We fly aerial surveys of farms and quarries with our own field crews, and our own workshop repairs the aircraft.
We need a small hand-launched fixed-wing mapping drone, with a portable ground unit that relays between the aircraft and the crew's tablet.

1. Supply 300 sets a year, each an aircraft and a ground unit.
2. Carry 180 g of payload. Today's camera weighs 110 g and measures 59 x 40.5 x 30 mm, with a 20 mm lens in the middle of one large face. It has its own battery and is triggered over WLAN. It must look straight down and lift out by hand, and the position of each photo must be logged.
3. Fly for 45 minutes on one charge, and make headway against a 10 m/s wind.
4. One person throws it. Take-off mass with full payload stays under 900 g.
5. Land on its belly on grass and stubble. It may stop from 10 m/s within half a metre; knocks in transport are as hard.
6. Withstand gusts and pull-ups of four times its weight.
7. Span at most 1,000 mm. It comes apart for the car without tools, with no piece over 600 mm.
8. A fault in the motor's circuit must not take away steering.
9. The ground unit reaches the aircraft at 3 km and runs for six hours. With antennas off, it fits a case pocket of 250 x 200 x 40 mm. It charges from our 12.6 V, 0.8 A lithium chargers, which have a 5.5 x 2.1 mm plug, centre positive.
10. Our workshop must be able to replace whatever wears or breaks, with hand tools and without scrapping the body.
11. Work in dry, dusty weather from 0 to 35 °C.

The designer's answer:

**What the flights ask**

The mass budget is 700 g at take-off with the 110 g camera. Full payload adds 70 g, so 770 g. I size the structure at the 900 g limit. Stopping from 10 m/s in 0.5 m means 10² / (2 x 0.5) = 100 m/s², about 10 g.

**Decisions**

1. **A flying wing, with no tail to knock off.** A tail on a boom can strike the ground in a belly landing and adds pieces to the case. Two elevons give pitch and roll, and the winglets steady the heading. The plan area is about 0.2 m², so at 770 g and a lift coefficient of 0.8 it flies from √(2 x 7.6 / (1.225 x 0.2 x 0.8)) = 8.8 m/s, which a throw and the motor can reach.

2. **Foam that springs back, not a hard shell.** The skin area is about 0.4 m². A 0.5 mm glass-fibre skin would weigh 0.4 x 0.0005 x 1,800 = 0.36 kg, half the aircraft, and would crack on stubble. I choose expanded polypropylene (EPP) of 40 g/l. Two skids stand about 4 mm below the belly and take the scuffing. Moulded whole with the lower shell, they would scrap the body once worn, so their lowest 2 mm, like the tail skid's, are glued-on foam strips that a knife takes off.

3. **Motor at the tail.** A nose propeller would meet the ground first and put the motor's current beside the compass. At the tail, the motor leaves the nose to the satellite receiver. The 166 mm propeller still reaches below the belly, so an O-ring holds it on a short cone and it tilts when it strikes. A tail skid keeps the hub's screws clear up to 9 degrees nose up. Peak shaft power is 0.06 N m x 1,361 rad/s = 82 W. If half becomes useful, static thrust is about 4.5 N, or 0.6 of the weight. Pitch speed is 0.114 m x 13,000 / 60 = 25 m/s. The propeller passes the thrower's hand, so the autopilot starts the motor only 0.2 s after the push of the throw has ended: at 8 m/s the aircraft is then 1.6 m away, and has sunk 0.2 m at most.

4. **Wings that slide on and click.** A one-piece wing breaks the 600 mm limit, and bolts need a tool. Each wing has a 6 x 4 mm carbon spar that enters an 8 mm socket, and a bent 6 mm aluminium rod joins the two sockets. At 900 g and four times weight, one wing lifts about 0.39 x 35 = 14 N, roughly 165 mm outside the joint.
   - Spar: 2.3 N m / 17 mm³ = 135 MPa, against 1,000 or more for pultruded carbon.
   - Joiner, at the centre line: 14 N x 250 mm / 21.2 mm³ = 165 MPa, against about 275 MPa yield.
   
   Two sprung clips hold each wing, and each lets go at an estimated 11 to 19 N. The tubes are swept 15 degrees, so a sudden stop pushes the wings onto the body.

5. **Steering without plugs at the wing joint.** Servos in the wings would need a connector at each joint, which a crew can forget. Here both servos lie in the body, and a 4 mm square carbon tube carries the turn into each wing.
   - Need: full dynamic pressure at 25 m/s over the whole elevon gives 383 Pa x 0.011 m² x 0.0215 m = 0.09 N m.
   - Supply: a 7 mm arm drives a 12 mm horn. The servo's 0.055 N m rated becomes 0.094, and its 0.16 at stall becomes 0.27 N m. This is at neutral, where the ratio is lowest.
   
   The tube slides into an aluminium coupler, where a spring leaf takes up the tube's play to about 18 N x 2 mm = 0.036 N m. Cruise needs about 0.01 N m; above 0.036 the tube can shift in its square.

6. **A battery that also balances.** The pack is three lithium-ion cells, 10.8 V and 3.5 Ah, weighing 155 g: 37.8 Wh / 45 W = 50 minutes. A lithium-polymer pack of that mass holds about 25 Wh, or 33 minutes. The pack lies ahead of the camera. The estimated balance point is 15 mm ahead of the neutral point, 6 per cent of the mean chord. Denser foam moves it aft and must not be used.

7. **Two fuses from one pack.** The motor has 15 A. The 5 V supply for autopilot, servos and radio has its own 2 A fuse, taken off ahead of the motor's. With the motor's fuse blown, the aircraft glides under control.

8. **A flat ground unit.** Three bundled cells stand 35 mm high and, with floor, lid and antenna sockets, would pass the 40 mm pocket. Side by side they need 19 mm. At 0.4 A, 3.5 Ah lasts 8.7 hours. Both antennas screw onto the lid and come off for the case.

**Making 300 sets**

- Shells, nose cap, hatch, wings and elevons: EPP beads fused in eight two-part moulds. Pockets open along the mould's pull. At the wings' roots a slide forms them, with the cores that lighten each wing.
- Locks, clips, horns, bearings, motor mount, battery holder and autopilot tray: PA12 powder printing, which suits small, varied shapes at this volume without moulds. Running bores are reamed and the pushrod holes drilled.
- Couplers and propeller hub: turned aluminium. Spar joiner and pushrods: bent rod and wire; the joiner is bent in the softer T4 state, then aged to T6, as its bend stretches it by 12 per cent. Coupler leaves: laser-cut spring strip, bent. Tube channels: sawn ABS section. Circuit boards: FR4, etched, placed and reflowed.
- Root plates, hatch tongues, camera cradle, wing covers, skid strips, avionics cover and box lid: laser-cut sheet.
- Box tray and battery door: printed PETG, as the openings in the tray's side walls would need slides in a mould.
- Bought: carbon tubes, motor, servos, propeller, packs, radios, satellite receiver, speed controller, hinges and connectors.

**Leads and air**

The motor's supply wires run as a pair, away from the compass. The motor's plug passes under the autopilot to the camera's well. A scoop behind the nose feeds air past the speed controller to slits in the hatch and an outlet under the tail.

**Assembly and service**

1. Glue the skids' strips under the lower shell, and spar sockets with joiner, root plates, anchors and autopilot tray into it, then screw in the autopilot.
2. Build each elevon linkage on the bench and set it in.
3. Glue on the upper shell, nose cap and wing locks.
4. Fit the battery holder with its electronics through the hatch. Feed the motor's plug through the tail, and slide in the motor on its mount, held by one screw. Screw down the autopilot's cover and press in the camera cradle.
5. Build the wings, then slide them on with the elevons held level.
6. Fit the pack, camera and hatch. Fit the propeller with the pack unplugged.
7. For the ground unit, fit switch, charging socket, board and radio in the tray, then the lid, pack, door and antennas.

**Check against the brief**

- 300 sets a year: the processes suit it; shop capacity to be tested.
- Payload: the camera fits and lifts out by hand, as it stands 5 mm proud of its cradle. It sits level, lens down; its tilt in cruise is to be measured and wedged out. The extra 70 g sits ahead of the balance point; trim to be tested.
- Photo log: provided by the satellite receiver and autopilot; to be tested.
- 45 minutes: not shown. The 50 by calculation take the whole charge at a steady 45 W; flying 45 leaves 4 Wh for launch, climb, full payload, ageing and a pack at 0 °C. These are to be measured before release; if they take more, the cells must hold more. Headway against 10 m/s: to be tested.
- Take-off mass: met by budget, 770 of 900 g with full payload; to be weighed.
- Throw by one person: to be tested with full payload, as the motor may pull only after the aircraft has left the hand.
- Belly landing and transport knocks: to be tested, with the hold and life of the skids' strips.
- Four times weight: spar and joiner hold by calculation, the joiner at 165 of 275 MPa. The sockets, as clamped in the changed body, and the foam are to be tested.
- Span and pieces: met, about 900 of 1,000 mm and 480 of 600 mm.
- No tools: met for wings, hatch, pack and camera.
- Motor fault: the separate fuses answer it. The dip in voltage until the motor's fuse opens is to be tested; if it resets the autopilot, the converter needs a diode and a storage capacitor at its input.
- Ground unit: size met, 208 x 163 x 35 mm over switch and sockets, for 250 x 200 x 40. Running time met by calculation, 8.7 hours for six. Charger fits: the socket is 5.5 x 2.1 mm, centre positive, on a pack that is full at 12.6 V. Reach of 3 km: to be tested.
- Repair: met for wings, motor, propeller, the skids' strips and the electronics on the battery holder. The autopilot has to come out past the pushrods: to be tested. **Missed for the elevon linkage**: the servos must be cut free of glue, and the horn bearings are closed in between the shells. It is missed too for the spar joiner and its sockets, which are closed in there as well, and for the wing locks, which are glued to the body. The upper shell, nose cap, the body's root plates, servos, bearings and locks must be screwed or clamped, not glued, and so must the sockets, with the joiner glued into them as one spare part; the body's strength, mass and balance are then to be worked out anew.
- 0 to 35 °C and dust: to be tested.

Weak spots, accepted where no change is named:
- The air openings let rain in.
- Stubble and dust can reach the lens through its open 26 mm hole in the belly. A replaceable clear pane must close it, and isn't in the model yet.
- Plugging in the pack makes the aircraft live, and there is no stop button. A pull-out link in the motor's own supply, reached from outside and clear of the propeller, must keep the motor dead until the throw, and again before anyone picks the aircraft up. The autopilot's late start doesn't replace it, as a knock while carrying can pass for a throw. The link has to sit as far from the compass as the motor's other leads, under an opening in the hatch; its place, leads and opening are still to be worked out.
- The elevons keep about 0.7 degrees of play in cruise, and more under hard loads; the servos' gear play adds to it. Flutter up to 25 m/s must be ruled out before release, or the elevons need balance weights ahead of the hinge.
- The pack gives its launch current of 12 A only briefly: it is rated 10 A, or 15 A for a minute. The autopilot brings it down to 10 A after 45 seconds, at some cost in climb.

The model that follows has neither the motor's link, the lens's pane nor the screwed body yet. I won't release it for flight without the link, the pane, the late start and the current limit, nor for making moulds without the screwed body, the pane's seat and the link's opening in the hatch.

design.py (build123d, millimetres) builds the pieces and their assembly, and ends with product, the parts list, where each made piece names the folder of its shop programs. Its other words: bodies: what moves as one, the first standing still; joins: how the copies of a body hold; joints: a tree, each at 0 in the pose drawn; loops: pins that close a linkage; cables: drawn only; order: each copy with the way it comes from, and how far; show: about six seconds of the product at work; beside: lies by the product; yearly: how many are made in a year; spec: the ratings, loads, sizes and flows of such a product; drives: what moves each axis; tools: tool points with their payload; balances: it walks, flies, swims or balances. Part 1 of 3:

FILE: design.py
"""Hand-launched mapping flying wing of 900 mm span, with its ground relay box.

x runs along the span toward the left wing, y aft from the nose, z up from the floor.
Along a hinge line, u runs outboard from the centre line, v aft of the hinge and w up from it.
The foam mouldings and the wing locks share the aircraft's datum as their origin.
"""
import functools
import math

from build123d import *


# All that is listed as foam, but for the pack pads, is black EPP of 40 g/l, and the moulds are charged for that density
DRAFT = 1                                    # of all moulded pockets and edges, degrees
LINE_W, LINE_DEPTH = 0.9, 0.6                # moulded outlines on the skin
VENT_MARK_D = 3.5                            # marks of the mould's steam vents

# ---- Wing. Edges as (y, z); UP and DOWN are the section's heights over and under its chord.
JOINT_X, TIP_X = 84.5, 420
ROOT_LE, ROOT_TE, ROOT_UP, ROOT_DOWN = (68.5, 29), (324.5, 20.3), 23.5, 11
TIP_LE, TIP_TE, TIP_UP, TIP_DOWN = (220.5, 27), (397, 20.3), 15.5, 6.5
TE_THICK = 2.6
# Reflexed section: share of the chord, of UP and of DOWN
AIRFOIL = [(0.01, 0.28, 0.4), (0.035, 0.55, 0.7), (0.08, 0.78, 0.93), (0.14, 0.93, 1), (0.23, 1, 0.98), (0.35, 0.95, 0.94),
           (0.5, 0.76, 0.88), (0.65, 0.48, 0.8), (0.8, 0.22, 0.52), (0.9, 0.09, 0.27), (1, 0, 0)]
# Winglet stations: leading edge, trailing edge, cant, UP, DOWN
WINGLET = [((426.5, 224, 28), (428, 398.5, 20.5), 10, 15, 6), ((431.5, 231, 31.5), (435, 400, 22), 28, 13.5, 4.8),
           ((436, 240.5, 39.5), (440.5, 402, 26.5), 48, 11, 3.5), ((440, 253.5, 51), (444, 404, 35), 66, 8.5, 2.5),
           ((443, 268, 65), (446, 406.5, 46), 77, 5.5, 1.5), ((445.5, 283, 77), (447.5, 408.5, 57), 80, 4, 1),
           ((447.5, 296, 82.5), (448.5, 410, 64.5), 80, 2.5, 0.5), ((448.5, 310, 84.5), (449, 411, 70), 80, 1, 0.5)]
JOINT = [(112, 74.5), (JOINT_X, 101), (JOINT_X, 290), (70.5, 308.5)]       # the wing joint in plan
WING_HEEL = (88, 328)
WING_LINES = [[(136, 104), (136, 125.5), (383, 240)], [(149, 140), (403, 259), (404, 321), (374, 310)], [(137, 300), (137, 248), (174, 258)],
              [(JOINT_X - 2, 149.5), (101.5, 149.5), (101.5, 216), (JOINT_X - 2, 216)], [(JOINT_X - 2, 257), (101.5, 257), (101.5, 288), (JOINT_X - 2, 288)]]
VENT_MARKS = [(92, 144), (92, 226), (125, 200), (129, 239), (137, 142), (165, 208), (182, 288), (205, 256), (218, 297), (222, 183), (228, 226),
              (245, 191), (264, 228), (313, 294), (322, 258), (324, 229), (325, 326), (398, 290), (412, 338)]
LEADING_MARKS, TRAILING_MARKS = [(128, 95), (222, 137), (317, 180), (414, 227)], [(81, 310), (169, 335)]
ELEVON_MARKS = [(182, 305), (183, 340), (243, 332), (298, 352), (299, 365), (301, 334), (362, 367), (417, 369), (417, 389)]

# ---- Elevon and its hinge line
SWEEP, HINGE_Y, HINGE_Z = 15, 250.5, 21.6
ELEVON_X, ELEVON_GAP, ELEVON_AFT, ELEVON_CORNER = (176, 423), 1.5, 4.5, 5
ELEVON_NOSE, ELEVON_BEVEL, COVE = 2, 12, 3   # nose ahead of the axis, its bevel, and the wing's face ahead of the axis
ELEVON_THROW = 20
HINGE_U, HINGE_W, HINGE_LEAF, HINGE_T, KNUCKLE_D = (218, 316, 419), 16, 13, 0.8, 2.6     # the innermost hinge, beside the driver
HINGE_PAD = (23, 15)                         # outline over the two outer hinges
TUBE, TUBE_BORE, TUBE_U, TUBE_WAY = 4, 3, (14, 205), 6.8                     # square torque tube and its way through the body
DRIVER_L, DRIVER_REACH, DRIVER_BOSS, DRIVER_T, DRIVER_LIP = 18, 16, 6.4, 1.6, 1.5
CHANNEL, CHANNEL_WALL, CHANNEL_U = 8, 1, (90, 178)

# ---- Spars and locks
SPAR_V, SPAR_D, SPAR_BORE, SPAR_U = -82.6, 6, 4, (15, 245)
SOCKET_D, SOCKET_BORE, SOCKET_U = 8, 6.1, (-14, 62)
JOINER_LEG, JOINER_R, JOINER_CHAMFER = 36, 24, 0.5
STIFFENER_D, STIFFENER_ENDS = 2, ((132, 107, 20.2), (407, 227, 21.9))        # in a slit under the leading edge
COVER_T, COVER_W, COVER_U = 2, 18, (72, 250)                                 # strip that closes the spar's groove
# The wing is one moulding, solid but for three tapered cores from its root, with 5 to 8 mm of foam over and under them.
# Each at its root and at its tip: u, v of its front and its back, z of its floor, and of its roof at the front and at the back
WING_CORES = [((40, -162, -130, 22, 45, 45.5), (215, -149, -133, 24.5, 38.5, 41)),
              ((50, -124, -92, 21, 45, 40), (255, -121, -95, 24.5, 39, 36.5)),
              ((60, -73, -40, 20.5, 36.5, 29.5), (230, -70, -43, 23, 33.5, 27.8))]
WING_CORE_R = 2
STUB_SKIN, STUB_CELL_X, STUB_CELL_Y, STUB_WEB = 6, 77.5, 90, 15              # cells between the shells, in the wing stubs
STUB_CELL_EDGES = {1: [(66, STUB_CELL_Y), (61.3, 215), (53, 229.5), (38, 240), (24, 240)],       # inner edges in the upper and the lower shell
                   -1: [(58.5, STUB_CELL_Y), (56.5, 210), (46, 222.5), (35, 231.5), (21, 231.5)]}
PLATE_L, PLATE_T, PLATE_Z = 60, 2, (14.6, 34)                                # root plates
TAIL_Y = 304
TAIL_LIP = [(16.7, 286), (90, 286), (90, 310), (15.1, 310)]                  # the trailing edge, which is all upper shell
FRONT_LOCK = [(100, 66.5), (JOINT_X, 81.5)]  # inner edges of the two locks
REAR_LOCK = [(JOINT_X, 267.5), (83.5, 268), (59.5, TAIL_Y)]
TAIL_CORNER = (65, TAIL_Y)
CLIPS = [(45.5, -178, 6.6), (86, 14.5, -1)]                                  # u, v, w of each catch
# A clip lets go at 11 to 19 N, and its prongs then bear about 20 MPa
CLIP_W, CLIP_T, CLIP_TANG, PRONG_W, PRONG_L, BARB, BARB_L, BARB_RAMP = 9, 2.6, 33, 2.6, 13.5, 0.75, 4, 50
CLIP_TIP, CLIP_TAPER, LOCK_FLARE = 1.2, 2.5, 12      # thinned tips and a flared slot find each other with the wing 1 degree off

# ---- Centre body. Rows: y, half width, height, fullness
SEAM_Y, SEAM_BEVEL = 28, 0.6
HUMP = [(SEAM_Y, 55.5, 80, 3.8), (55, 58, 81.5, 3.8), (80, 58.5, 81.5, 3.6), (108, 54, 80, 3.1), (141, 47.5, 75.5, 2.6), (180, 38, 64.5, 2.2),
        (210, 28.5, 54, 2.2), (235, 21.5, 46.5, 2.2), (275, 16.5, 36.5, 2.2), (306, 14.5, 30.5, 2.2)]
BELLY = [(SEAM_Y, 55.5, 12.5, 5), (55, 58, 9, 4.6), (80, 58.5, 7, 4.4), (120, 58, 5, 4.2), (160, 55.5, 4, 4), (200, 44, 4, 3.4),
         (240, 27, 4, 2.7), (275, 17, 3.5, 2.4), (306, 14.5, 3, 2.3)]
# Nose rows: y, half width, bottom, top, widest line, fullness below and above
NOSE = [(3.5, 36, 35, 64.5, 47, 4.4, 3.8), (4.5, 41.5, 30.5, 68.5, 45, 5, 4), (7, 46.5, 25.5, 71.5, 41.5, 5.6, 4), (12, 51, 19, 75, 37, 6, 4),
        (19, 53.8, 14.8, 78, 33.5, 5.6, 3.9), (SEAM_Y, 55.5, 12.5, 80, 30.5, 5, 3.8)]
NOSE_HOLLOW, NOSE_SPIGOT = (44, 40, 20), 3
DIMPLE_Z, DIMPLE, DIMPLE_FLAT, DIMPLE_DEPTH = 48.5, (28, 12), 6.5, 3
NOSE_MARK, STUB_MARKS = (28.5, 41.5), [(76, 137), (75, 230), (50, 298)]
# Wing stubs: x, x of the wing section that it follows, stretch at the nose and at the tail, added depth
STUB = [(113, 113, 0, 0, 0), (81, JOINT_X, 14, 0, 0), (58, JOINT_X, 16.5, -19, 4)]
BLEND = [(56, 1.5), (75, 4), (110, 6), (170, 7), (235, 5), (303, 2.5)]        # y, leg of the cove between hump and stub
SKID_X, SKID_Y, SKID_W = 23, (92, 226), 14
# The tail skid keeps the motor and the hub's screws off the ground up to 9 degrees nose up: z, width, y of its front
TAIL_SKID = [(COVER_T, 12, 285), (6, 14, 275)]
SKID_STRIP, TAIL_STRIP, TAIL_STRIP_Y = (8.5, 128), (11, 18), 294.2           # under the skids' moulded feet, of the wing covers' sheet
SCOOP, SCOOP_RAMP = [(0.8, 33), (5.5, 44), (7, 56)], ((33, 80.5), (51, 73))
PAD_X, PAD_Y, PAD, PAD_DOTS = 21.5, 46, (13, 21), 6
# Rooms, as the left half of their plan, and their floors
NOSE_ROOM, NOSE_FLOOR = [(49, 24), (48.5, 50), (36, 70)], 19                 # (x, z)
BATTERY_WELL, BATTERY_FLOOR = [(51, 75), (51, 121)], 14.5
CAMERA_WELL, CAMERA_FLOOR = [(42, 118.5), (42, 163), (19, 177)], 9.5
PLUG_WELL = [(46, 116), (46, 155)]           # a ledge beside the camera, level with the battery's floor
AVIONICS_WELL, AVIONICS_FLOOR = [(19.5, 170), (19.5, 220)], 8.5
TAIL_WELL, TAIL_FLOOR = [(12.5, 212), (12.5, 246), (10.5, 262), (8, 282)], 9.5
TUNNEL = [(224, 16, 44.5), (262, 13, 36)]                                    # y, half width, top
WINDOW_D, OUTLET_Y, OUTLET = 26, 270, (9, 14)
DECK_Z, DECK_U, DECK_EDGE = 33, 10.5, [(33, 226.5), (43, 218.5), (52, 207), (52, 184)]
BAY = [(22, 67), (42, 74), (51.5, 84), (54.5, 95), (53.5, 122), (49.7, 134), (49.7, 168), (52.5, 176), (52.5, 207.5), (43.5, 219), (33, 227.2),
       (16.5, 227.2), (16, 236)]

# ---- Hatch
HATCH = [(0, 60), (25, 62), (45, 69), (57, 80), (61.5, 94), (60.5, 112), (57.5, 140), (56, 170), (57, 198), (56, 213), (48.5, 226), (36, 235),
         (18, 235.5), (0, 235)]
HATCH_WALL, HATCH_GAP, HATCH_DRAFT = 4.5, 0.3, 0.7
HATCH_PANEL = ((40, 25.5), 107)
HATCH_MARKS = [(0, 229), (43, 223), (48, 150)]
SLITS, SLIT_W = [(-10, 148, 182), (0, 137, 173.5), (0, 177, 194), (10, 148, 182)], 1.3      # x, y from and to
TAB_Y, TAB_Z, TAB, TAB_FOOT = 211.5, 44.5, (2, 12, 21), (10, 18, 1.2)
# The tongues touch the ledge with their tips only, and lie level when the hatch is lifted by their slope
TONGUE_X, TONGUE_Y, TONGUE, TONGUE_SLOPE = 30, (58, 83), (10, 2), 12
MAGNET_AT, MAGNET_D, MAGNET_T = (31.5, 214), 8, 2
HATCH_RELIEFS = [(5, 11.5, -69, -54, 42.5), (19, 33, -64, -54.5, 38.3)]      # under it, over each stopper and servo: u and v from and to, roof

# ---- Servos and linkages
SERVO_U, SERVO_V, SERVO_W = 13, -61.5, 10.4  # the output axis at the case's face
SERVO_H, SERVO_L, SERVO_T, SERVO_END, SERVO_EAR, SERVO_COLLAR = 19, 23, 11.5, 6, 4.5, 2.5
SERVO_THROW, ARM_R, ARM_U, ARM_T, SPLINE_D = 37, 7, 6.6, 1.5, 4.8
LEAD_SLOT, LEAD_Z = 5.5, 25.3
ROD_U, ROD_D, ROD_L, ROD_LEG, ROD_BEND, ROD_CHAMFER = 3, 1.2, 78, 6.7, 2.4, 0.2
STOPPER_D, STOPPER_U, STOPPER_L, STOPPER_STUD, KEEPER = 5, -1, 7.4, 4, (3.6, 0.8)
# With the servo held, the elevon has 0.7 degrees of play: that of the two pins and of the journal, at the horn's radius
PIN_PLAY, BEARING_PLAY, END_PLAY = 0.05, 0.04, 0.2
HORN_R, HORN_U, HORN_T, HORN_HUB, HORN_STUB = 12, 5.5, 2, (10, 2.8), (3.9, 5)
BEARING_D, BEARING_L, BEARING_W = 8, 10.5, 11
COUPLER_D, COUPLER_L, COUPLER_SQUARE, COUPLER_PILOT, COUPLER_MOUTH, COUPLER_CHAMFER = 10, 21, 4.1, 4.2, 6.4, 0.3
# A leaf in the coupler's keyway presses the torque tube on the opposite flat with 18 N: no play up to 35 N mm, where cruise takes 5 to 10
KEYWAY_W, KEYWAY_TO = 3, 2.9
LEAF_T, LEAF_W, LEAF_LEGS, LEAF_HEAD, LEAF_R = 0.5, 2.8, (12, 7.5), (1.4, 4.6), 4
LEAF_TILT, LEAF_BEND, LEAF_FREE = 2, 5, 5.5  # degrees: its long leg in the keyway, its bend as fitted, and how much more it is bent when free

# ---- Propeller drive
MOTOR_Y, MOTOR_Z, MOTOR_D, MOTOR_H, MOTOR_BASE, SHAFT_D, SHAFT_TOP = 305, 16.5, 25, 17.3, 2.6, 3, 29
MOTOR_PCD, LEAD_R, LEAD_SLIT = 12, 7.2, 1.8  # four M2, the leads' window, and the slit through which they enter it
STATOR_D, STATOR_Z, RING_Z, MOTOR_BEARING = 20, (4.6, 10.6), (3.2, 11.2), (7, 3)     # 683 ball bearings
MOUNT_D, MOUNT_L, MOUNT_WALL, MOUNT_FACE = 20, 25, 1.5, 2.5
LOCK_SCREW_Y, LOCK_SCREW_Z, LOCK_HOLE = 286, 30.5, 5.4
MOUNT_BOSS, SADDLE, SADDLE_Z = (4.5, 6.4), 12, (25, 28.2)
HUB_D, HUB_L, HUB_CHAMFER = 13, 10.5, 0.4
SPIGOT_D, SPIGOT_TIP, SPIGOT_L = 5.5, 3.8, 2.5       # a short cone, on which the propeller tilts when it strikes the ground
HUB_SCREW_D, HUB_SCREW_L, HUB_SCREW_Z = 3, 8, 7
PROP_HUB, PROP_PITCH, PROP_TURN, ORING_CORD = (12, 9), 114, -2.5, 2
BLADE = [(4, 8.5, 6), (11, 9.5, 4.6), (20, 13.5, 3), (33, 18, 2.3), (48, 17, 1.9), (63, 13, 1.4), (76, 8, 1), (83, 3.5, 0.7)]    # radius, chord, thickness
ORING_PATH = [(0, 8.2, -6), (2.2, 8.2, -4.9), (3.6, 8, -1.5), (5.4, 6.6, 4), (7.4, 3.8, 8.2), (8, 0, 9.5)]

# ---- Battery, camera and electronics
CELL_D, PACK_L, PACK_X = 18.6, 68, 4         # sleeved 18650 cells
HOLDER_Y, HOLDER_HALF, HOLDER_WALL, HOLDER_TOP, HOLDER_FLOOR = 79, 47, 2, 58, 5.5
HOLDER_LIP, HOLDER_SEAT, ANCHOR_Y, ANCHOR = (1.5, 12, 3), 1.5, 106, (8, 16, 6.5)
HOLDER_WINDOWS = [(-40.5, 19.5, 9, 7), (-29, 11, 10, 11), (34, 11, 18, 10), (-9, 17, 13, 20), (9, 17, 13, 20)]    # x, z, width, height: leads and air
STRAP_X, STRAP_W, STRAP_T = -2, 20, 1.2
SHELF_Z, SHELF = 47.6, (34, 62, 1.6)
# Both pairs of plugs hang on their leads and are lifted out to be parted. The XT30 lies on the holder's wall, above the pack and the bay's rim
XT30_AT, XT30 = (41, 77, 55.5), (5.2, 12, 10.2)
MR30_AT, MR30 = (-38.4, 126, 17.1), (13.2, 10, 5.2)                          # the motor's MR30, beside the camera
PLUG_L, PLUG_NOSE = 9, 5.8
BALANCE_AT, BALANCE = (44.5, 103, 42), (4, 7.5, 12.3)                        # JST XH, four pins
CAMERA_Y, CAMERA = 139.5, (59, 40.5, 30)
CAMERA_SCREEN, CAMERA_KEYS = (2, -3, 33, 25), [(-21, -10), (-21, -2), (-21, 6), (-14, 15), (-3, 15), (8, 15)]
CRADLE_HALF, CRADLE_Y, CRADLE_T, CRADLE_GRIP = 50.1, (120, 126, 170), 8, 0.5      # the camera stands 5 mm proud of it, for the fingers
RADIO_Y, RADIO = 64, (33, 21, 8)
GNSS_Y, GNSS = 27, (22, 22, 8)
WLAN_AT, WLAN = (-40, 105.5, 39.6), (18, 37, 1.2)
AERIAL_AT, AERIAL = (-31.5, SEAM_Y + NOSE_SPIGOT, 44), (46, 9, 1)            # upright, like the box's antennas
ESC_AT, ESC = (-39.5, 97, 38), (17, 26, 6)   # under the WLAN module's bracket, in the air from the scoop
AVIONICS_COVER_Y, AVIONICS_COVER_T, AVIONICS_COVER_LIFT = (171, 232), 1, 2.5
POST_X, POST_Y, POST_D = 16, 216.5, 4.6      # the cover's screws
BOARD_T, BOARD_HOLE, BOARD_R, PILOT_D, BOSS_D = 1.6, 2.4, 2, 1.8, 5          # for 2.2 mm tapping screws
# The autopilot, on the 30.5 mm standard square, stands high enough for the motor's plug to pass under it
PILOT_Y, PILOT_SIZE, PILOT_PITCH, PILOT_BOSS, PILOT_TRAY_T = 195, 36, 30.5, 7, 1.2
POWER_AT, POWER_SIZE, POWER_HOLES = (0, 60, 25), (52, 30), [(-21, -10.5), (21, -10.5)]
WIRE_HOLE = 1.6
POWER_PADS = {"pack+": (22.5, 11.8), "pack-": (22.5, 7.4), "esc+": (-22.5, 11.8), "esc-": (-22.5, 7.4)}
# Sockets on the boards: reference: (pins, x, y, turn); JST SH, 1 mm pitch, upright
PILOT_SOCKETS = {"J1": (8, -6.2, -14, 0), "J2": (6, 5.2, -14, 0), "J3": (4, -14, -4, 270), "J4": (4, 14, -4, 90),
                 "J5": (3, -14, 5.4, 270), "J6": (3, 14, 5.4, 90), "J7": (3, 0, 14, 180)}
POWER_SOCKETS = {"J5": (8, -11, -11, 0)}
SOCKET_NAMES = {2: "Two-pin socket", 3: "Three-pin socket", 4: "Four-pin socket", 6: "Six-pin socket", 8: "Eight-pin socket"}
SH_DEPTH, SH_H, SH_PLUG = 2.9, 4.25, 1.5

# ---- Ground box; its own origin is the front left corner
BOX_AT, BOX_TURN = (-167.5, 393, 0), 1
BOX, BOX_R, BOX_WALL, BOX_FLOOR, BOX_RIM = (204, 161, 26), 4, 2.5, 2, 1.1
BOX_RIB, BOX_CHAMFER = 1.3, 0.5
LID_T, LID_PLAY, LID_HOLE, LID_PILOT, LID_BOSS = 2, 0.35, 3.5, 2.4, 6
LID_PROP_AT, LID_PROP = (125, 85), (10, 1.6)                                 # crossed ribs under the lid
LID_SCREWS = [(6, 6), (93, 7), (198, 6), (198, 155), (102, 154), (6, 155)]
SMA_AT, SMA_D, SMA_HOLE, SMA_HEX, SMA_TOP, ANTENNA_Z = [(80, 78), (151, 39)], 6.35, 6.5, 8, 9, 4.5    # SMA bulkhead, 1/4-36
# Antenna outlines: radius, height
LONG_WHIP = [(5.6, 0), (6.2, 0.8), (6.2, 6), (5.6, 6.4), (6.2, 6.8), (6.2, 21.5), (5.7, 22), (6.2, 22.5), (6.2, 34), (5, 134), (2.3, 156), (1.9, 171.5)]
SHORT_WHIP = [(4.2, 0), (4.8, 0.8), (4.8, 7), (4.4, 8), (4.7, 23), (4.3, 23.5), (4.7, 24), (4.7, 32), (3.9, 48), (3.6, 104.5)]
KNUCKLE_Z, KNUCKLE_TURN = (23.5, 24.5), (-45, 15)                            # folding joints of the long and the short antenna
BUTTON_AT, BUTTON_HEAD, BUTTON_D, BUTTON_DEPTH = (152, 113), (12.5, 3), 10, 11
LIGHTS_X, LIGHTS_PITCH, LIGHTS, LIGHT_D, LIGHT_Z, POWER_LIGHT_Y = 14.5, 4.3, 5, 2.5, 13.6, 22
SWITCH_AT, SWITCH_HOLES, SWITCH_SLOT, SWITCH_SEAT = (39, 16.5), 15, (7, 4), BOX_WALL
DOOR_Y, DOOR_T, DOOR_SCREWS, DOOR_SCREW_Z, DOOR_POST = (58, 151), 2.4, (74, 139), 7, 6.4
INSERT_D, INSERT_L, PLUG_WINDOW = 3, 4, (59.5, 11)                           # M2 inserts; y and z of the opening to the pack's plug
DOOR_MARK = (74, 13.5, 2.5)                  # y, z, diameter
BOX_PACK_Y, BOX_PACK_Z, BOX_RADIO_AT = 106.5, 2.6, (116, 62)
BOX_PACK_L, BOX_PACK_SLEEVE, BOX_PACK_PLAY = 71, 0.3, 0.6                    # with its protection board and outer sleeve
# The pack pads are soft polyurethane foam, grade 10 kPa at 25 per cent squeeze
PACK_PAD, PACK_PAD_GAP = (30, 12, 3), 2      # one presses the pack against the door, one onto its rails
PACK_STOP_W, PACK_STOP_T = 40, 3 * BOX_RIB   # the stop is thicker behind the pad, where it takes the pack's knocks
JACK_AT, JACK_D, JACK_NUT = (86, 13), 8, (13, 4)                             # 5.5 x 2.1 charging socket in the back wall, M8 x 1
RELAY_OUTLINE = [(12, 3.6), (85, 3.6), (85, 68), (13, 68), (13, 29), (3.6, 29), (3.6, 15), (12, 15)]
RELAY_Z, RELAY_HOLES = 10.8, [(40, 9), (80, 9), (80, 63), (27, 63.5)]
RELAY_SOCKETS = {"J2": (2, 23, 39, 90), "J3": (2, 81, 52, 90), "J4": (4, 81, 42, 90), "J5": (2, 69, 64, 180)}
RELAY_INLET, RELAY_MCU, RELAY_COAX = (17.6, 63.5), (60, 27), (66, 33.5)

COS, SIN = math.cos(math.radians(SWEEP)), math.sin(math.radians(SWEEP))
SIDES = (1, -1)                              # left, right
LOW = (Align.CENTER, Align.CENTER, Align.MIN)
HIGH = (Align.CENTER, Align.CENTER, Align.MAX)
ALONG = (Align.MIN, Align.CENTER, Align.CENTER)
# The two body shells meet in the root chord's plane
SPLIT = Plane((0, *ROOT_LE), x_dir=(1, 0, 0), z_dir=(0, ROOT_LE[1] - ROOT_TE[1], ROOT_TE[0] - ROOT_LE[0]))
COUPLER_U = HORN_U + HORN_HUB[1]
BEARING_U, JOURNAL_D, JOURNAL_L = COUPLER_U + END_PLAY, BEARING_D - BEARING_PLAY, BEARING_L + 2 * END_PLAY
ROD_TILT = math.degrees(math.atan2(SERVO_W + ARM_R - HORN_R, -SERVO_V))
SERVO_FRONT, SERVO_BACK = SERVO_V + SERVO_END - SERVO_L, SERVO_V + SERVO_END
PACK_Y, PACK_Z = HOLDER_Y + STRAP_T + 0.3 + CELL_D, BATTERY_FLOOR + HOLDER_FLOOR
PACK_CELLS = [(-CELL_D / 2, CELL_D / 2), (CELL_D / 2, CELL_D / 2), (0, CELL_D / 2 + CELL_D * math.sin(math.radians(60)))]
POSTS = [(s * POST_X, POST_Y - AVIONICS_COVER_Y[0]) for s in SIDES]          # on the avionics cover
PILOT_Z = AVIONICS_FLOOR + PILOT_BOSS
PILOT_HOLES = [(i * PILOT_PITCH / 2, j * PILOT_PITCH / 2) for i in SIDES for j in SIDES]
CEILING = NOSE_ROOM[-1][1]
TONGUE_Z = CEILING - 0.1


# ================================================================ places and forms

def mix(a, b, share):
    return a + (b - a) * share


def split_z(y):
    """Height of the plane between the body shells."""
    return mix(ROOT_LE[1], ROOT_TE[1], (y - ROOT_LE[0]) / (ROOT_TE[0] - ROOT_LE[0]))


def on_split(y):
    return Plane((0, y, split_z(y)), x_dir=SPLIT.x_dir, z_dir=SPLIT.z_dir).location


def avionics_cover_place():
    return on_split(AVIONICS_COVER_Y[0]) * Pos(0, 0, AVIONICS_COVER_LIFT)


def tongue_place(x):
    """The upper edge of a hatch tongue's tip."""
    return Pos(x, TONGUE_Y[0], TONGUE_Z) * Rot(-TONGUE_SLOPE, 0, 0)


def swept(u, v=0, w=0, side=1):
    """A point by its place along, behind and above the hinge line."""
    return side * (u * COS - v * SIN), HINGE_Y + u * SIN + v * COS, HINGE_Z + w


def plan(u, v):
    return swept(u, v)[:2]


def at_x(x, v):
    """Plan point where the line v behind the hinge crosses x."""
    return plan((x + v * SIN) / COS, v)


def outboard(u, v=0, w=0, side=1):
    """A place with X outboard along the hinge line and Z up."""
    return Location(swept(u, v, w, side), (0, 0, 90 - side * (90 - SWEEP)))


def rearward(u, v=0, w=0, side=1):
    """A place with X outboard along the hinge line and Y aft."""
    return outboard(u, v, w, side) * Rot(90 - 90 * side, 0, 0)


def whole(half):
    """A symmetric outline from its left half."""
    return [*half, *((-x, y) for x, y in half[::-1] if x)]


def oblong(x0, x1, y0, y1):
    return [(x0, y0), (x1, y0), (x1, y1), (x0, y1)]


def leftward(outline):
    """The outline running counter-clockwise, so that its face looks along its plane's normal."""
    area = sum(a[0] * b[1] - a[1] * b[0] for a, b in zip(outline, [*outline[1:], outline[0]]))
    return outline if area > 0 else outline[::-1]


def both(solids):
    return [*solids, *(s.mirror(Plane.YZ) for s in solids)]


def drafted(outline, base, end, corner=0, draft=DRAFT):
    """A plan outline at height base, drawn in by its draft toward height end."""
    with BuildPart() as solid:
        with BuildSketch(Plane.XY.offset(base)) as sketch:
            Polygon(*leftward(outline), align=None)
            if corner:
                fillet(sketch.vertices(), corner)
        extrude(amount=abs(end - base), taper=draft)
    return solid.part if end > base else solid.part.mirror(Plane.XY.offset(base))


def pin(x, y, d, base, end, draft=DRAFT):
    """A round core or boss, d across at height base, with draft toward height end."""
    place = Plane((x, y, base), z_dir=(0, 0, end - base))
    return Solid.make_cone(d / 2, d / 2 - abs(end - base) * math.tan(math.radians(draft)), abs(end - base), place)


def trough(d, depth, length):
    """A round-bottomed groove along X for a tube on the X axis; it opens up for a positive depth, else down."""
    r, flare = d / 2, d / 2 + abs(depth) * math.tan(math.radians(DRAFT))
    with BuildPart() as solid:
        with BuildSketch(Plane.YZ):
            with BuildLine():
                ThreePointArc((-r, 0), (0, -math.copysign(r, depth)), (r, 0))
                Polyline((r, 0), (flare, depth), (-flare, depth), (-r, 0))
            make_face()
        extrude(amount=length)
    return solid.part


def engraving(skin, floor, lines=(), frames=(), marks=()):
    """The shallow lines, frames (x, y, width, length) and round marks on the top of a skin, as one cutter."""
    with BuildPart() as cutter:
        with BuildSketch(Plane.XY.offset(floor)):
            for points in lines:
                with BuildLine(mode=Mode.PRIVATE) as line:
                    FilletPolyline(*points, radius=3)
                add(Face(line.wire().offset_2d(LINE_W / 2)))
            for x, y, width, length in frames:
                with Locations((x, y)):
                    RectangleRounded(width + LINE_W, length + LINE_W, 1.5 + LINE_W)
                    RectangleRounded(width - LINE_W, length - LINE_W, 1.5, mode=Mode.SUBTRACT)
            with Locations(*marks):
                Circle(VENT_MARK_D / 2)
        extrude(amount=70)
        add(skin.moved(Pos(0, 0, -LINE_DEPTH)), mode=Mode.SUBTRACT)
    return cutter.part


def station(x):
    """The wing's section at x: leading edge, trailing edge, cant, heights over and under the chord."""
    share = (x - JOINT_X) / (TIP_X - JOINT_X)
    le, te = ((x, *(mix(a, b, share) for a, b in zip(root, tip))) for root, tip in ((ROOT_LE, TIP_LE), (ROOT_TE, TIP_TE)))
    return le, te, 0, mix(ROOT_UP, TIP_UP, share), mix(ROOT_DOWN, TIP_DOWN, share)


def airfoil(le, te, cant, up, down, fore=0, aft=0):
    """One section; fore and aft stretch its first and its last fifth."""
    le, te = Vector(le), Vector(te)
    normal = Vector(0, 0, 1).rotate(Axis.Y, -cant)

    def spot(s, height):
        return mix(le, te, s) + normal * height + (te - le).normalized() * (aft * max(0, 5 * s - 4) - fore * max(0, 1 - 5 * s) ** 2)

    top = [spot(s, up * a + TE_THICK / 2 * s ** 0.5) for s, a, _ in AIRFOIL]
    low = [spot(s, -down * b - TE_THICK / 2 * s ** 0.5) for s, _, b in AIRFOIL]
    run = [s ** 0.5 + s for s, _, _ in AIRFOIL]
    curve = Edge.make_spline([*top[::-1], spot(0, 0), *low], parameters=[*(-r for r in run[::-1]), 0, *(0.8 * r for r in run)])
    return Wire([curve, Edge.make_line(low[-1], top[-1])])


def row_at(rows, y):
    """The row at y, on smooth curves through the given rows that never overshoot them."""
    rates = [[(q - p) / (b[0] - a[0]) for p, q in zip(a, b)] for a, b in zip(rows, rows[1:])]
    slopes = [rates[0], *([2 * p * q / (p + q) if p * q > 0 else 0 for p, q in zip(a, b)] for a, b in zip(rates, rates[1:])), rates[-1]]
    k = max([0] + [i for i, row in enumerate(rows[:-1]) if row[0] <= y])
    h = rows[k + 1][0] - rows[k][0]
    t = (y - rows[k][0]) / h
    return [(1 + 2 * t) * (1 - t) ** 2 * a + t * (1 - t) ** 2 * h * p + t * t * (3 - 2 * t) * b + t * t * (t - 1) * h * q
            for a, b, p, q in zip(rows[k], rows[k + 1], slopes[k], slopes[k + 1])]


def oval(y, half, bottom, top, mid, full_below, full_above, start=-90):
    """A body section at y, widest at height mid, from where its sides lean in by the draft. Fullness 2 is an ellipse, 5 nearly square."""
    points = []
    for k in range(32):
        c, s = (f(math.radians(start + k * 360 / 32)) for f in (math.cos, math.sin))
        full, high = (full_above, top - mid) if s > 0 else (full_below, mid - bottom)
        r = (abs(c) ** full + abs(s) ** full) ** (-1 / full)
        points.append(((half - high * abs(s) * r * math.tan(math.radians(1.5 * DRAFT))) * c * r, y, mid + high * s * r))
    return Wire([Edge.make_spline(points, periodic=True, parameters=list(range(33)))])


@functools.cache
def fuselage(way, wall=0):
    """The hump (way 1) or the belly (way -1), or the room one wall inside it; widest just beyond the split."""
    rows, sections = HUMP if way > 0 else BELLY, []
    for angle in range(0, 181, 12):
        y, half, z, full = row_at(rows, mix(rows[0][0], rows[-1][0], (1 - math.cos(math.radians(angle))) / 2))
        mid, z = split_z(y) - 1.5 * way, z - wall * way
        sections.append(oval(y, half - wall, *sorted((z, 2 * mid - z)), mid, full, full, -90 * way))
    return Solid.make_loft(sections)


@functools.cache
def stubs():
    """The wing's section carried through the body, with the strakes at its front."""
    sections = []
    for side, rows in ((1, STUB), (-1, STUB[::-1])):
        for x, like, fore, aft, deeper in rows:
            le, te, cant, up, down = station(like)
            sections.append(airfoil((side * x, *le[1:]), (side * x, *te[1:]), cant, up, down + deeper, fore, aft))
    return Solid.make_loft(sections, ruled=True)


@functools.cache
def blends():
    """The two coves between the hump and the wing stubs: arcs whose ends sink just under both skins."""
    hump = fuselage(1).faces().sort_by(SortBy.AREA)[-1]
    stub = stubs().faces().sort_by(SortBy.AREA)[-1]
    sections = []
    for k in range(17):
        y, leg = row_at(BLEND, mix(BLEND[0][0], BLEND[-1][0], (1 - math.cos(k * math.pi / 16)) / 2))
        floor = stub.find_intersection_points(Axis((0, y, 0), (0, 0, 1)))
        z = max(point.Z for point, _ in floor)
        crease, wall = max(hump.find_intersection_points(Axis((0, y, z), (1, 0, 0))), key=lambda hit: hit[0].X)
        wall = Vector(wall.X, 0, wall.Z).normalized()
        rise = hump.closest_points(Vertex(crease + Vector(-wall.Z, 0, wall.X) * leg))[0]
        top, toe = Vector(rise.X, y, rise.Z) - wall * 0.25, crease + Vector(leg, 0, -0.25)
        middle = mix(crease, (top + toe) / 2, 0.52) + (wall + Vector(0, 0, 1)) * 0.1
        inside = crease - (wall + Vector(0, 0, 1)) * 1.2
        sections.append(Wire([Edge.make_three_point_arc(top, middle, toe), Edge.make_line(toe, inside), Edge.make_line(inside, top)]))
    return both([Solid.make_loft(sections)])


@functools.cache
def back():
    """The whole top of the centre body, which the upper shell and the hatch are cut from."""
    with BuildPart() as body:
        add(fuselage(1))
        add(stubs())
        add(blends())
    return body.part


@functools.cache
def panel(aft=0):
    """The straight part of the left wing."""
    return Solid.make_loft([airfoil(*station(x), aft=aft) for x in (JOINT[-1][0] - 5, TIP_X + aft)], ruled=True)


def winglet_stations():
    """The winglet's stations from the wing's tip on, with one more between each two."""
    rows = [(k, *le, *te, *rest) for k, (le, te, *rest) in enumerate([station(TIP_X - 7), station(TIP_X), *WINGLET])]
    return [(row[1:4], row[4:7], *row[7:]) for row in (row_at(rows, 1 + k / 2) for k in range(2 * len(WINGLET) + 1))]


def winglet():
    """The left winglet, which curls up out of the wing's tip."""
    return Solid.make_loft([airfoil(*section) for section in winglet_stations()])


def hatch_wall(grow, lean):
    """The hatch's outline as a wall that leans out (1) or in (-1) as it rises."""
    middle, reach = (HATCH[0][1] + HATCH[-1][1]) / 2, (HATCH[-1][1] - HATCH[0][1]) / 2
    wide, rings = max(x for x, _ in HATCH), []
    for z in (30, 90):
        more = grow + lean * (z - 30) * math.tan(math.radians(HATCH_DRAFT))
        points = [(x * (1 + more / wide), middle + (y - middle) * (1 + more / reach), z) for x, y in whole(HATCH)]
        rings.append(Wire([Edge.make_spline(points, periodic=True)]))
    return Solid.make_loft(rings, ruled=True)


def hatch_seat():
    """What lies one wall under the skin: the hatch's underside and the ledge that it rests on."""
    return [fuselage(1, HATCH_WALL), stubs().moved(Pos(0, 0, -HATCH_WALL))]


# ================================================================ foam mouldings

PLATE_Y = at_x(JOINT_X, SPAR_V)[1]
SHELL_PLAN = whole([(FRONT_LOCK[0][0], 0), *FRONT_LOCK, *REAR_LOCK])


def shell_rooms(way):
    """What both shells leave free on their left side for the root plate and the linkage; way 1 for the upper shell."""
    base, plate_end = HINGE_Z - 8 * way, PLATE_Z[1] if way > 0 else 0
    bearing = [plan(u, v) for u, v in oblong(BEARING_U - 0.25, COUPLER_U + JOURNAL_L, -BEARING_W / 2 - 0.2, BEARING_W / 2 + 0.2)]
    return [drafted(oblong(JOINT_X - PLATE_T - 0.2, JOINT_X + 3, PLATE_Y - PLATE_L / 2 - 0.4, PLATE_Y + PLATE_L / 2 + 0.4), base, plate_end),
            drafted(bearing, base, HINGE_Z + way * BEARING_W / 2),
            outboard(COUPLER_U + JOURNAL_L - 1) * trough(COUPLER_D + 0.8, -10 * way, COUPLER_L - JOURNAL_L + 1.5),
            outboard(COUPLER_U + JOURNAL_L) * trough(TUBE_WAY, -10 * way, CHANNEL_U[0] - COUPLER_U - JOURNAL_L + 4),
            outboard(SOCKET_U[0], SPAR_V) * trough(SOCKET_D, -10 * way, SOCKET_U[1] - SOCKET_U[0] + 5)]


def stub_cells(way):
    """The two cells in one shell's left wing stub, ahead of the spar's web and behind it; way 1 for the upper shell."""
    front, *rear = STUB_CELL_EDGES[way]
    inner, fore, aft = rear[0][0], SPAR_V - STUB_WEB / 2, SPAR_V + STUB_WEB / 2
    outlines = [[front, (STUB_CELL_X, STUB_CELL_Y), at_x(STUB_CELL_X, fore), at_x(inner, fore)],
                [*rear, at_x(rear[-1][0], -STUB_WEB / 2 - 1), at_x(STUB_CELL_X, -STUB_WEB / 2), at_x(STUB_CELL_X, aft), at_x(inner, aft)]]
    roof = stubs().moved(Pos(0, 0, -way * STUB_SKIN))
    return [drafted(outline, split_z(CAMERA_Y) - 6.5 * way, HINGE_Z + 32 * way) & roof for outline in outlines]


def tail_lips():
    return both([drafted(TAIL_LIP, HINGE_Z + 5, HINGE_Z - 10)])


def pocket(x, y, width, length, base, end):
    """The room for a block that is glued in."""
    return drafted(oblong(x - width / 2 - 0.25, x + width / 2 + 0.25, y - length / 2 - 0.25, y + length / 2 + 0.25), base, end)


def mount_seat(way):
    return Pos(0, MOTOR_Y - MOUNT_L, MOTOR_Z) * Rot(0, 0, 90) * trough(MOUNT_D, -14 * way, MOUNT_L + 5)


@functools.cache
def upper_skin():
    """The upper shell's outside, with the hatch seat, the scoop and the two pads."""
    with BuildPart() as recess:
        add(hatch_wall(HATCH_GAP, 1))
        for seat in hatch_seat():
            add(seat, mode=Mode.SUBTRACT)
    with BuildPart() as scoop:
        with BuildSketch(Plane.YZ):
            (y0, z0), (y1, z1) = SCOOP_RAMP
            Polygon((y0, z0), (y1, z1), (y1 + 10, z1), (y1 + 10, z0 + 5), (y0, z0 + 5), align=None)
        extrude(amount=10, both=True)
        add(drafted(whole(SCOOP), z0 + 3, z1 - 1), mode=Mode.INTERSECT)
    with BuildPart() as under_split:
        with Locations(SPLIT):
            Box(700, 700, 80, align=HIGH)
        add(tail_lips(), mode=Mode.SUBTRACT)
    pads = engraving(fuselage(1), CEILING, frames=[(s * PAD_X, PAD_Y, *PAD) for s in SIDES],
                     marks=[(s * PAD_X, PAD_Y + k * PAD_DOTS) for s in SIDES for k in SIDES])
    vents = engraving(stubs(), HINGE_Z, marks=whole(STUB_MARKS))
    with BuildPart() as skin:
        add(back())
        add(under_split.part, mode=Mode.SUBTRACT)
        add(drafted(SHELL_PLAN, HINGE_Z - 7, 90, draft=0.6), mode=Mode.INTERSECT)
        for cutter in (recess.part, scoop.part, pads, vents, pin(0, LOCK_SCREW_Y, LOCK_HOLE + 0.2, LOCK_SCREW_Z + 6, SADDLE_Z[1])):
            add(cutter, mode=Mode.SUBTRACT)
    return skin.part


@functools.cache
def upper_rooms():
    """The hollows and openings that the upper shell has from below."""
    with BuildPart() as nose_room:
        with BuildSketch(Plane.XZ.offset(1 - SEAM_Y)) as section:
            Polygon(*whole(NOSE_ROOM), align=None)
            fillet(section.vertices().filter_by(lambda v: v.Y > NOSE_ROOM[0][1] + 1), 3)
        extrude(amount=SEAM_Y - BAY[2][1] - 2)
    tunnel = Solid.make_loft([oval(y, half, 2 * MOTOR_Z - top, top, MOTOR_Z, 3.2, 3.2) for y, half, top in TUNNEL], ruled=True)
    inlet = oblong(-SCOOP[1][0] - 0.5, SCOOP[1][0] + 0.5, SCOOP_RAMP[1][0] + 0.4, SCOOP[2][1] - 0.4)
    return [nose_room.part, drafted(whole(BAY), HINGE_Z, 85), tunnel, drafted(inlet, CEILING - 2, SCOOP_RAMP[1][1] + 2),
            drafted(whole(TAIL_WELL[1:]), MOTOR_Z, MOTOR_Z + 9), mount_seat(1), *both([*shell_rooms(1), *stub_cells(1)]),
            pocket(0, LOCK_SCREW_Y, SADDLE, SADDLE, MOTOR_Z + 5, SADDLE_Z[1])]


@functools.cache
def make_upper_shell():
    with BuildPart() as shell:
        add(upper_skin())
        for room in upper_rooms():
            add(room, mode=Mode.SUBTRACT)
    return shell.part


@functools.cache
def lower_skin():
    """The lower shell's outside, with the feet of its three skids and the two decks that carry the servos."""
    with BuildPart() as skid:
        add(drafted(oblong(SKID_X - SKID_W / 2, SKID_X + SKID_W / 2, *SKID_Y), 14, COVER_T, 6.5, 12))
    with BuildPart() as tail_skid:
        for z, width, front in TAIL_SKID:
            with BuildSketch(Plane.XY.offset(z)):
                with Locations((0, front)):
                    RectangleRounded(width, TAIL_Y + width - front, width / 3, align=(Align.CENTER, Align.MIN))
        loft()
    deck_front = plan(DECK_U, SERVO_FRONT + 0.3)
    deck_back = (DECK_U / COS - (DECK_EDGE[0][1] - HINGE_Y) * SIN / COS, DECK_EDGE[0][1])
    with BuildPart() as deck:
        add(drafted([deck_front, deck_back, *DECK_EDGE], HINGE_Z, DECK_Z))
        bed = [plan(u, v) for u, v in oblong(0, 45, SERVO_FRONT - 5, SERVO_BACK + 0.2)]
        add(drafted(bed, DECK_Z + 2, HINGE_Z + SERVO_W - SERVO_T / 2), mode=Mode.SUBTRACT)
    with BuildPart() as skin:
        add(stubs())
        add(tail_lips(), mode=Mode.SUBTRACT)
        add(fuselage(-1))
        add(tail_skid.part)
        split(bisect_by=SPLIT, keep=Keep.BOTTOM)
        add(drafted(SHELL_PLAN, ROOT_LE[1] + 3, -1), mode=Mode.INTERSECT)
        add(both([skid.part, deck.part]))
    return skin.part


@functools.cache
def lower_rooms():
    """The wells, grooves and openings that the lower shell has from above."""
    top = DECK_Z + 1
    nose_well = [(NOSE_ROOM[0][0], SEAM_Y - 6), (NOSE_ROOM[0][0], HOLDER_Y + 2)]
    wells = [(nose_well, NOSE_FLOOR), (BATTERY_WELL, BATTERY_FLOOR), (PLUG_WELL, BATTERY_FLOOR), (CAMERA_WELL, CAMERA_FLOOR),
             (AVIONICS_WELL, AVIONICS_FLOOR), (TAIL_WELL, TAIL_FLOOR)]
    lead_slot = [plan(u, v) for u, v in oblong(2, SERVO_U + SERVO_H - 1, SERVO_BACK - 0.5, SERVO_BACK + LEAD_SLOT)]
    outlet = oblong(-OUTLET[0] / 2, OUTLET[0] / 2, OUTLET_Y - OUTLET[1] / 2, OUTLET_Y + OUTLET[1] / 2)
    return [*(drafted(whole(half), top, floor, 2) for half, floor in wells), mount_seat(-1),
            pin(0, CAMERA_Y, WINDOW_D, CAMERA_FLOOR + 1, 1), drafted(outlet, TAIL_FLOOR + 1, 1, 3),
            *both([*shell_rooms(-1), *stub_cells(-1), drafted(lead_slot, top, LEAD_Z - 2), pin(*MAGNET_AT, MAGNET_D + 0.15, top, DECK_Z - MAGNET_T),
                   pocket(SKID_X, ANCHOR_Y, *ANCHOR[:2], BATTERY_FLOOR + 1, BATTERY_FLOOR - ANCHOR[2])])]


def make_lower_shell():
    with BuildPart() as shell:
        add(lower_skin())
        for room in lower_rooms():
            add(room, mode=Mode.SUBTRACT)
    return shell.part


def skid_strip(width, length):
    """Glued under a skid's moulded foot; a knife takes it off when it is worn."""
    with BuildPart() as strip:
        with BuildSketch():
            RectangleRounded(width, length, 4)
        extrude(amount=COVER_T)
    return strip.part


def make_skid_strip():
    return skid_strip(*SKID_STRIP)


def make_tail_strip():
    return skid_strip(*TAIL_STRIP)


@functools.cache
def nose_skin():
    """The nose cap's outside, with the dished dimple in its front and the spigot that enters the body."""
    front = NOSE[0][0]
    rows = [row_at(NOSE, mix(front, SEAM_Y - SEAM_BEVEL, (1 - math.cos(math.radians(angle))) / 2)) for angle in (0, *range(12, 170, 15), 180)]
    with BuildPart() as dimple:
        for y, grow in ((front - 1, 1.15), (front + DIMPLE_DEPTH, 0)):
            with BuildSketch(Plane.XZ.offset(-y)):
                with Locations((0, DIMPLE_Z)):
                    Ellipse(*(mix(DIMPLE_FLAT, r, grow) + 0.1 * k for k, r in zip((1, 0), DIMPLE)))
        loft()
    with BuildPart() as skin:
        add(Solid.make_loft([oval(*row) for row in rows]))
        _, half, bottom, top, *form = rows[-1]
        add(Solid.make_loft([oval(*rows[-1]), oval(SEAM_Y, half - SEAM_BEVEL, bottom + SEAM_BEVEL, top - SEAM_BEVEL, *form)], ruled=True))
        add(dimple.part, mode=Mode.SUBTRACT)
        with BuildSketch(Plane.XZ.offset(1 - front)):
            with Locations(*whole([NOSE_MARK])):
                Circle(VENT_MARK_D / 2)
        extrude(amount=-1 - LINE_DEPTH, mode=Mode.SUBTRACT)
        with BuildSketch(Plane((0, SEAM_Y, 0), x_dir=(-1, 0, 0), z_dir=(0, 1, 0))) as spigot:
            Polygon(*whole([(NOSE_ROOM[0][0] - 0.4, NOSE_FLOOR), *NOSE_ROOM[1:]]), align=None)
            fillet(spigot.vertices(), 3)
        extrude(amount=NOSE_SPIGOT, taper=5)
    return skin.part


def nose_room():
    """The hollow for the satellite receiver."""
    with BuildPart() as room:
        with BuildSketch(Plane.XZ.offset(-SEAM_Y - NOSE_SPIGOT - 1)):
            with Locations((0, DIMPLE_Z - 2)):
                RectangleRounded(*NOSE_HOLLOW[:2], 12)
        extrude(amount=NOSE_HOLLOW[2], taper=6)
    return room.part


def make_nose_cap():
    with BuildPart() as cap:
        add(nose_skin())
        add(nose_room(), mode=Mode.SUBTRACT)
    return cap.part


@functools.cache
def hatch_skin():
    """The hatch before it is hollowed: the body's skin within its outline, with its panel line."""
    with BuildPart() as skin:
        add(back())
        lines = engraving(back(), DECK_Z, frames=[(0, HATCH_PANEL[1], *HATCH_PANEL[0])], marks=whole(HATCH_MARKS))
        add(hatch_wall(0, -1), mode=Mode.INTERSECT)
        add(lines, mode=Mode.SUBTRACT)
    return skin.part

def hatch_bosses():
    """The pads under the hatch for its tongues, its magnets and the pull tab's foot."""
    with BuildPart() as tongue:
        add(drafted(oblong(TONGUE_X - 6, TONGUE_X + 6, TONGUE_Y[1] - 11, TONGUE_Y[1] + 1), CEILING + 7, CEILING - 8, 2))
        split(bisect_by=Plane(tongue_place(TONGUE_X)), keep=Keep.TOP)
    with BuildPart() as magnet:
        add(pin(*MAGNET_AT, MAGNET_D + 7, DECK_Z + 5.5, DECK_Z + 0.3))
        add(pin(*MAGNET_AT, MAGNET_D + 0.15, DECK_Z - 1, DECK_Z + MAGNET_T), mode=Mode.SUBTRACT)
    foot = oblong(-TAB_FOOT[0] / 2, TAB_FOOT[0] / 2, TAB_Y - TAB_FOOT[1] / 2, TAB_Y + TAB_FOOT[1] / 2)
    return [*both([tongue.part, magnet.part]), drafted([(x * 1.2, y) for x, y in foot], TAB_Z + 6, TAB_Z, 2)]


def hatch_slits():
    """Four air outlets, and the slot for the pull tab."""
    slits = [oblong(x - SLIT_W / 2, x + SLIT_W / 2, *ends) for x, *ends in SLITS]
    slot = oblong(-TAB[0] / 2 - 0.2, TAB[0] / 2 + 0.2, TAB_Y - TAB[1] / 2 - 0.2, TAB_Y + TAB[1] / 2 + 0.2)
    return [*(drafted(slit, 80, 54, draft=0.6) for slit in slits), drafted(slot, TAB_Z + 13, TAB_Z - 1, draft=0.6)]


def hatch_reliefs():
    """The hollows under the hatch over the stoppers, the servos and the magnets."""
    return both([*(drafted([plan(u, v) for u, v in oblong(*outline)], DECK_Z + 2, roof, 1) for *outline, roof in HATCH_RELIEFS),
                 pin(*MAGNET_AT, MAGNET_D + 0.5, DECK_Z, DECK_Z + MAGNET_T)])


def make_hatch():
    with BuildPart() as hatch:
        add(hatch_skin())
        for seat in hatch_seat():
            add(seat, mode=Mode.SUBTRACT)
        add(hatch_reliefs(), mode=Mode.SUBTRACT)
        add(hatch_bosses())
        add(hatch_slits(), mode=Mode.SUBTRACT)
    return hatch.part


def wing_core(sections):
    with BuildPart() as core:
        for u, front, back, floor, front_roof, back_roof in sections:
            with BuildSketch(Plane((*plan(u, 0), 0), x_dir=(-SIN, COS, 0), z_dir=(COS, SIN, 0))) as section:
                Polygon((front, floor), (back, floor), (back, back_roof), (front, front_roof), align=None)
                fillet(section.vertices(), WING_CORE_R)
        loft(ruled=True)
    return core.part


@functools.cache
def wing_root():
    """All that lies inboard of the left wing: its joint faces, the seat of its root plate, the slot for its front clip and its cores."""
    with BuildPart() as root:
        with BuildSketch():
            Polygon((0, 0), (JOINT[0][0], 0), *JOINT, WING_HEEL, (WING_HEEL[0], 450), (0, 450), align=None)
        extrude(amount=100, both=True)
        with BuildSketch(Plane.YZ.offset(JOINT_X)):
            with Locations((PLATE_Y, PLATE_Z[1])):
                Rectangle(PLATE_L + 1.2, PLATE_Z[1], align=(Align.CENTER, Align.MAX))
        extrude(amount=PLATE_T / COS, dir=(COS, SIN, 0))
        u, v, w = CLIPS[0]
        with BuildSketch(Plane(swept(u - BARB_L, v, w), x_dir=(-SIN, COS, 0), z_dir=(COS, SIN, 0))):
            Rectangle(CLIP_W + 0.7, CLIP_T + 0.7)
        extrude(amount=CLIP_TANG + BARB_L, taper=0.5)
        add([wing_core(sections) for sections in WING_CORES])
    return root.part


STIFFENER_RUN = Vector(STIFFENER_ENDS[1]) - Vector(STIFFENER_ENDS[0])
STIFFENER_PLANE = Plane(STIFFENER_ENDS[0], x_dir=STIFFENER_RUN, z_dir=STIFFENER_RUN.cross(Vector(0, 0, 1).cross(STIFFENER_RUN)))


def under(u0, u1, v0, v1, w):
    """A recess from below, along the hinge line, with its roof at w."""
    return drafted([plan(u, v) for u, v in oblong(u0 - 0.2, u1 + 0.2, v0 - 0.2, v1 + 0.2)], HINGE_Z - 10, HINGE_Z + w)


def belly_point(x, y):
    """A point of the wing's flat underside."""
    le, te, _, _, down = station(x)
    share = (y - le[1]) / (te[1] - le[1])
    return mix(Vector(le), Vector(te), share) - Vector(0, 0, down * (1.05 - share / 3) + TE_THICK / 2 * share ** 0.5)


COVER_CORNERS = [belly_point(*plan(u, v)) for u, v in oblong(*COVER_U, SPAR_V - COVER_W / 2, SPAR_V + COVER_W / 2)]
COVER_PLANE = Plane(sum(COVER_CORNERS, Vector()) / 4, x_dir=COVER_CORNERS[1] + COVER_CORNERS[2] - COVER_CORNERS[0] - COVER_CORNERS[3],
                    z_dir=(COVER_CORNERS[2] - COVER_CORNERS[0]).cross(COVER_CORNERS[3] - COVER_CORNERS[1]))
COVER_SIZE = (COVER_U[1] - COVER_U[0], COVER_W)


@functools.cache
def wing_grooves():
    """The left wing's hollows from below, for its cover, spar, stiffener, tube channel, rear clip and hinges."""
    u, v, w = CLIPS[1]
    with BuildPart() as recess:
        with BuildSketch(COVER_PLANE.offset(COVER_T)):
            RectangleRounded(*(size + 0.3 for size in COVER_SIZE), 3)
        extrude(amount=-2 * COVER_T, taper=-4)
    return [recess.part, outboard(SOCKET_U[1] - 2, SPAR_V) * trough(SPAR_D, -12, SPAR_U[1] - SOCKET_U[1] + 2.5),
            STIFFENER_PLANE * Pos(-0.5, 0, 0) * trough(STIFFENER_D, -5, STIFFENER_RUN.length + 1),
            under(u - BARB_L, u + CLIP_TANG, v - CLIP_W / 2, v + CLIP_W / 2, w + CLIP_T / 2),
            under(CHANNEL_U[0] - 8, CHANNEL_U[1] + 6, -CHANNEL / 2, CHANNEL / 2, DRIVER_BOSS / 2),
            *(under(u - HINGE_W / 2, u + HINGE_W / 2, -HINGE_LEAF, 0, HINGE_T / 2) for u in HINGE_U)]


@functools.cache
def wing_skin():
    """The left wing's outside, with its winglet, its outlines and the cut-out for the elevon."""
    pads = [[plan(u + i * HINGE_PAD[0] / 2, v) for i, v in ((-1, 0), (-1, -COVE - HINGE_PAD[1]), (1, -COVE - HINGE_PAD[1]), (1, 0))] for u in HINGE_U[1:]]
    lines = [engraving(panel(), HINGE_Z + 1, WING_LINES + pads, marks=VENT_MARKS), engraving(panel(), ROOT_LE[1], marks=LEADING_MARKS),
             engraving(panel(), ROOT_TE[1], marks=TRAILING_MARKS)]
    x0, x1 = ELEVON_X[0] - ELEVON_GAP, ELEVON_X[1] + ELEVON_GAP
    with BuildPart() as skin:
        add(panel())
        add(winglet())
        cutout = [at_x(x0, -COVE), at_x(x1, -COVE), (x1, 420), (x0, 420)]
        for way in SIDES:
            add(drafted(cutout, HINGE_Z + 9 * way, HINGE_Z - 0.3), mode=Mode.SUBTRACT)
        add(lines, mode=Mode.SUBTRACT)
    return skin.part


@functools.cache
def make_left_wing():
    with BuildPart() as wing:
        add(wing_skin())
        add(wing_root(), mode=Mode.SUBTRACT)
        for groove in wing_grooves():
            add(groove, mode=Mode.SUBTRACT)
    return wing.part


def make_right_wing():
    with BuildPart() as wing:
        add(make_left_wing())
        mirror(about=Plane.YZ, mode=Mode.REPLACE)
    return wing.part


@functools.cache
def elevon_skin():
    """The left elevon's outside: the wing's section drawn further aft, with a bevelled nose and rounded corners."""
    marks = engraving(panel(ELEVON_AFT), HINGE_Z, marks=ELEVON_MARKS)
    with BuildPart() as skin:
        for w in (-9, 0, 9):
            inset, nose = abs(w) * math.tan(math.radians(DRAFT)), abs(w) * math.tan(math.radians(ELEVON_BEVEL)) - ELEVON_NOSE
            x0, x1 = ELEVON_X[0] + inset, ELEVON_X[1] - inset
            with BuildSketch(Plane.XY.offset(HINGE_Z + w)) as outline:
                Polygon(at_x(x0, nose), at_x(x1, nose), *((x, station(x)[1][1] + ELEVON_AFT + 0.6 - inset) for x in (x1, x0)), align=None)
                fillet(outline.vertices().sort_by(Axis((0, 0, 0), (-SIN, COS, 0)))[2:], ELEVON_CORNER - inset)
        loft(ruled=True)
        add(panel(ELEVON_AFT), mode=Mode.INTERSECT)
        add(marks, mode=Mode.SUBTRACT)
    return skin.part


def elevon_recesses():
    """The left elevon's recesses from below, for its driver and hinges."""
    u0, u1 = TUBE_U[1] - DRIVER_L, TUBE_U[1]
    leaves = [under(u - HINGE_W / 2, u + HINGE_W / 2, -COVE, v, w) for u in HINGE_U for v, w in ((HINGE_LEAF, HINGE_T / 2), (KNUCKLE_D / 2, KNUCKLE_D / 2 + 0.2))]
    return [under(u0 - 6, u1, -COVE, DRIVER_BOSS / 2, DRIVER_BOSS / 2), under(u0 - 6, u1, 0, DRIVER_REACH, DRIVER_T / 2), *leaves]


@functools.cache
def make_left_elevon():
    with BuildPart() as elevon:
        add(elevon_skin())
        for recess in elevon_recesses():
            add(recess, mode=Mode.SUBTRACT)
    return elevon.part


def make_right_elevon():
    with BuildPart() as elevon:
        add(make_left_elevon())
        mirror(about=Plane.YZ, mode=Mode.REPLACE)
    return elevon.part


# ================================================================ wing joints

def lock(outline, clip):
    """A block of the body's own section, with the flared slot and the catch for one clip."""
    slot, place = CLIP_T / 2 + 0.25, outboard(*clip)
    mouth = slot + 10 * math.tan(math.radians(LOCK_FLARE))
    with BuildPart() as block:
        with BuildSketch():
            Polygon(*leftward(outline), align=None)
        extrude(amount=70)
        add(stubs(), mode=Mode.INTERSECT)
        with BuildSketch(Plane(place * Rot(90, 0, 0))):
            Polygon((-1, -slot), (0, -slot), (10, -mouth), (10, mouth), (0, slot), (-1, slot), align=None)
        extrude(amount=CLIP_W / 2 + 0.15, both=True, mode=Mode.SUBTRACT)
        with Locations(place * Pos(-10, 0, 0)):
            Box(20, CLIP_W + 3, 2 * slot, mode=Mode.SUBTRACT)
        with Locations(outboard(CHANNEL_U[0]) * Rot(0, 90, 0)):
            Cylinder(TUBE_WAY / 2, 30, mode=Mode.SUBTRACT)
    return block.part


@functools.cache
def make_left_front_lock():
    return lock([*FRONT_LOCK, JOINT[1], JOINT[0]], CLIPS[0])


@functools.cache
def make_left_rear_lock():
    return lock([*REAR_LOCK, TAIL_CORNER, JOINT[3], JOINT[2]], CLIPS[1])


def make_right_front_lock():
    with BuildPart() as block:
        add(make_left_front_lock())
        mirror(about=Plane.YZ, mode=Mode.REPLACE)
    return block.part


def make_right_rear_lock():
    with BuildPart() as block:
        add(make_left_rear_lock())
        mirror(about=Plane.YZ, mode=Mode.REPLACE)
    return block.part
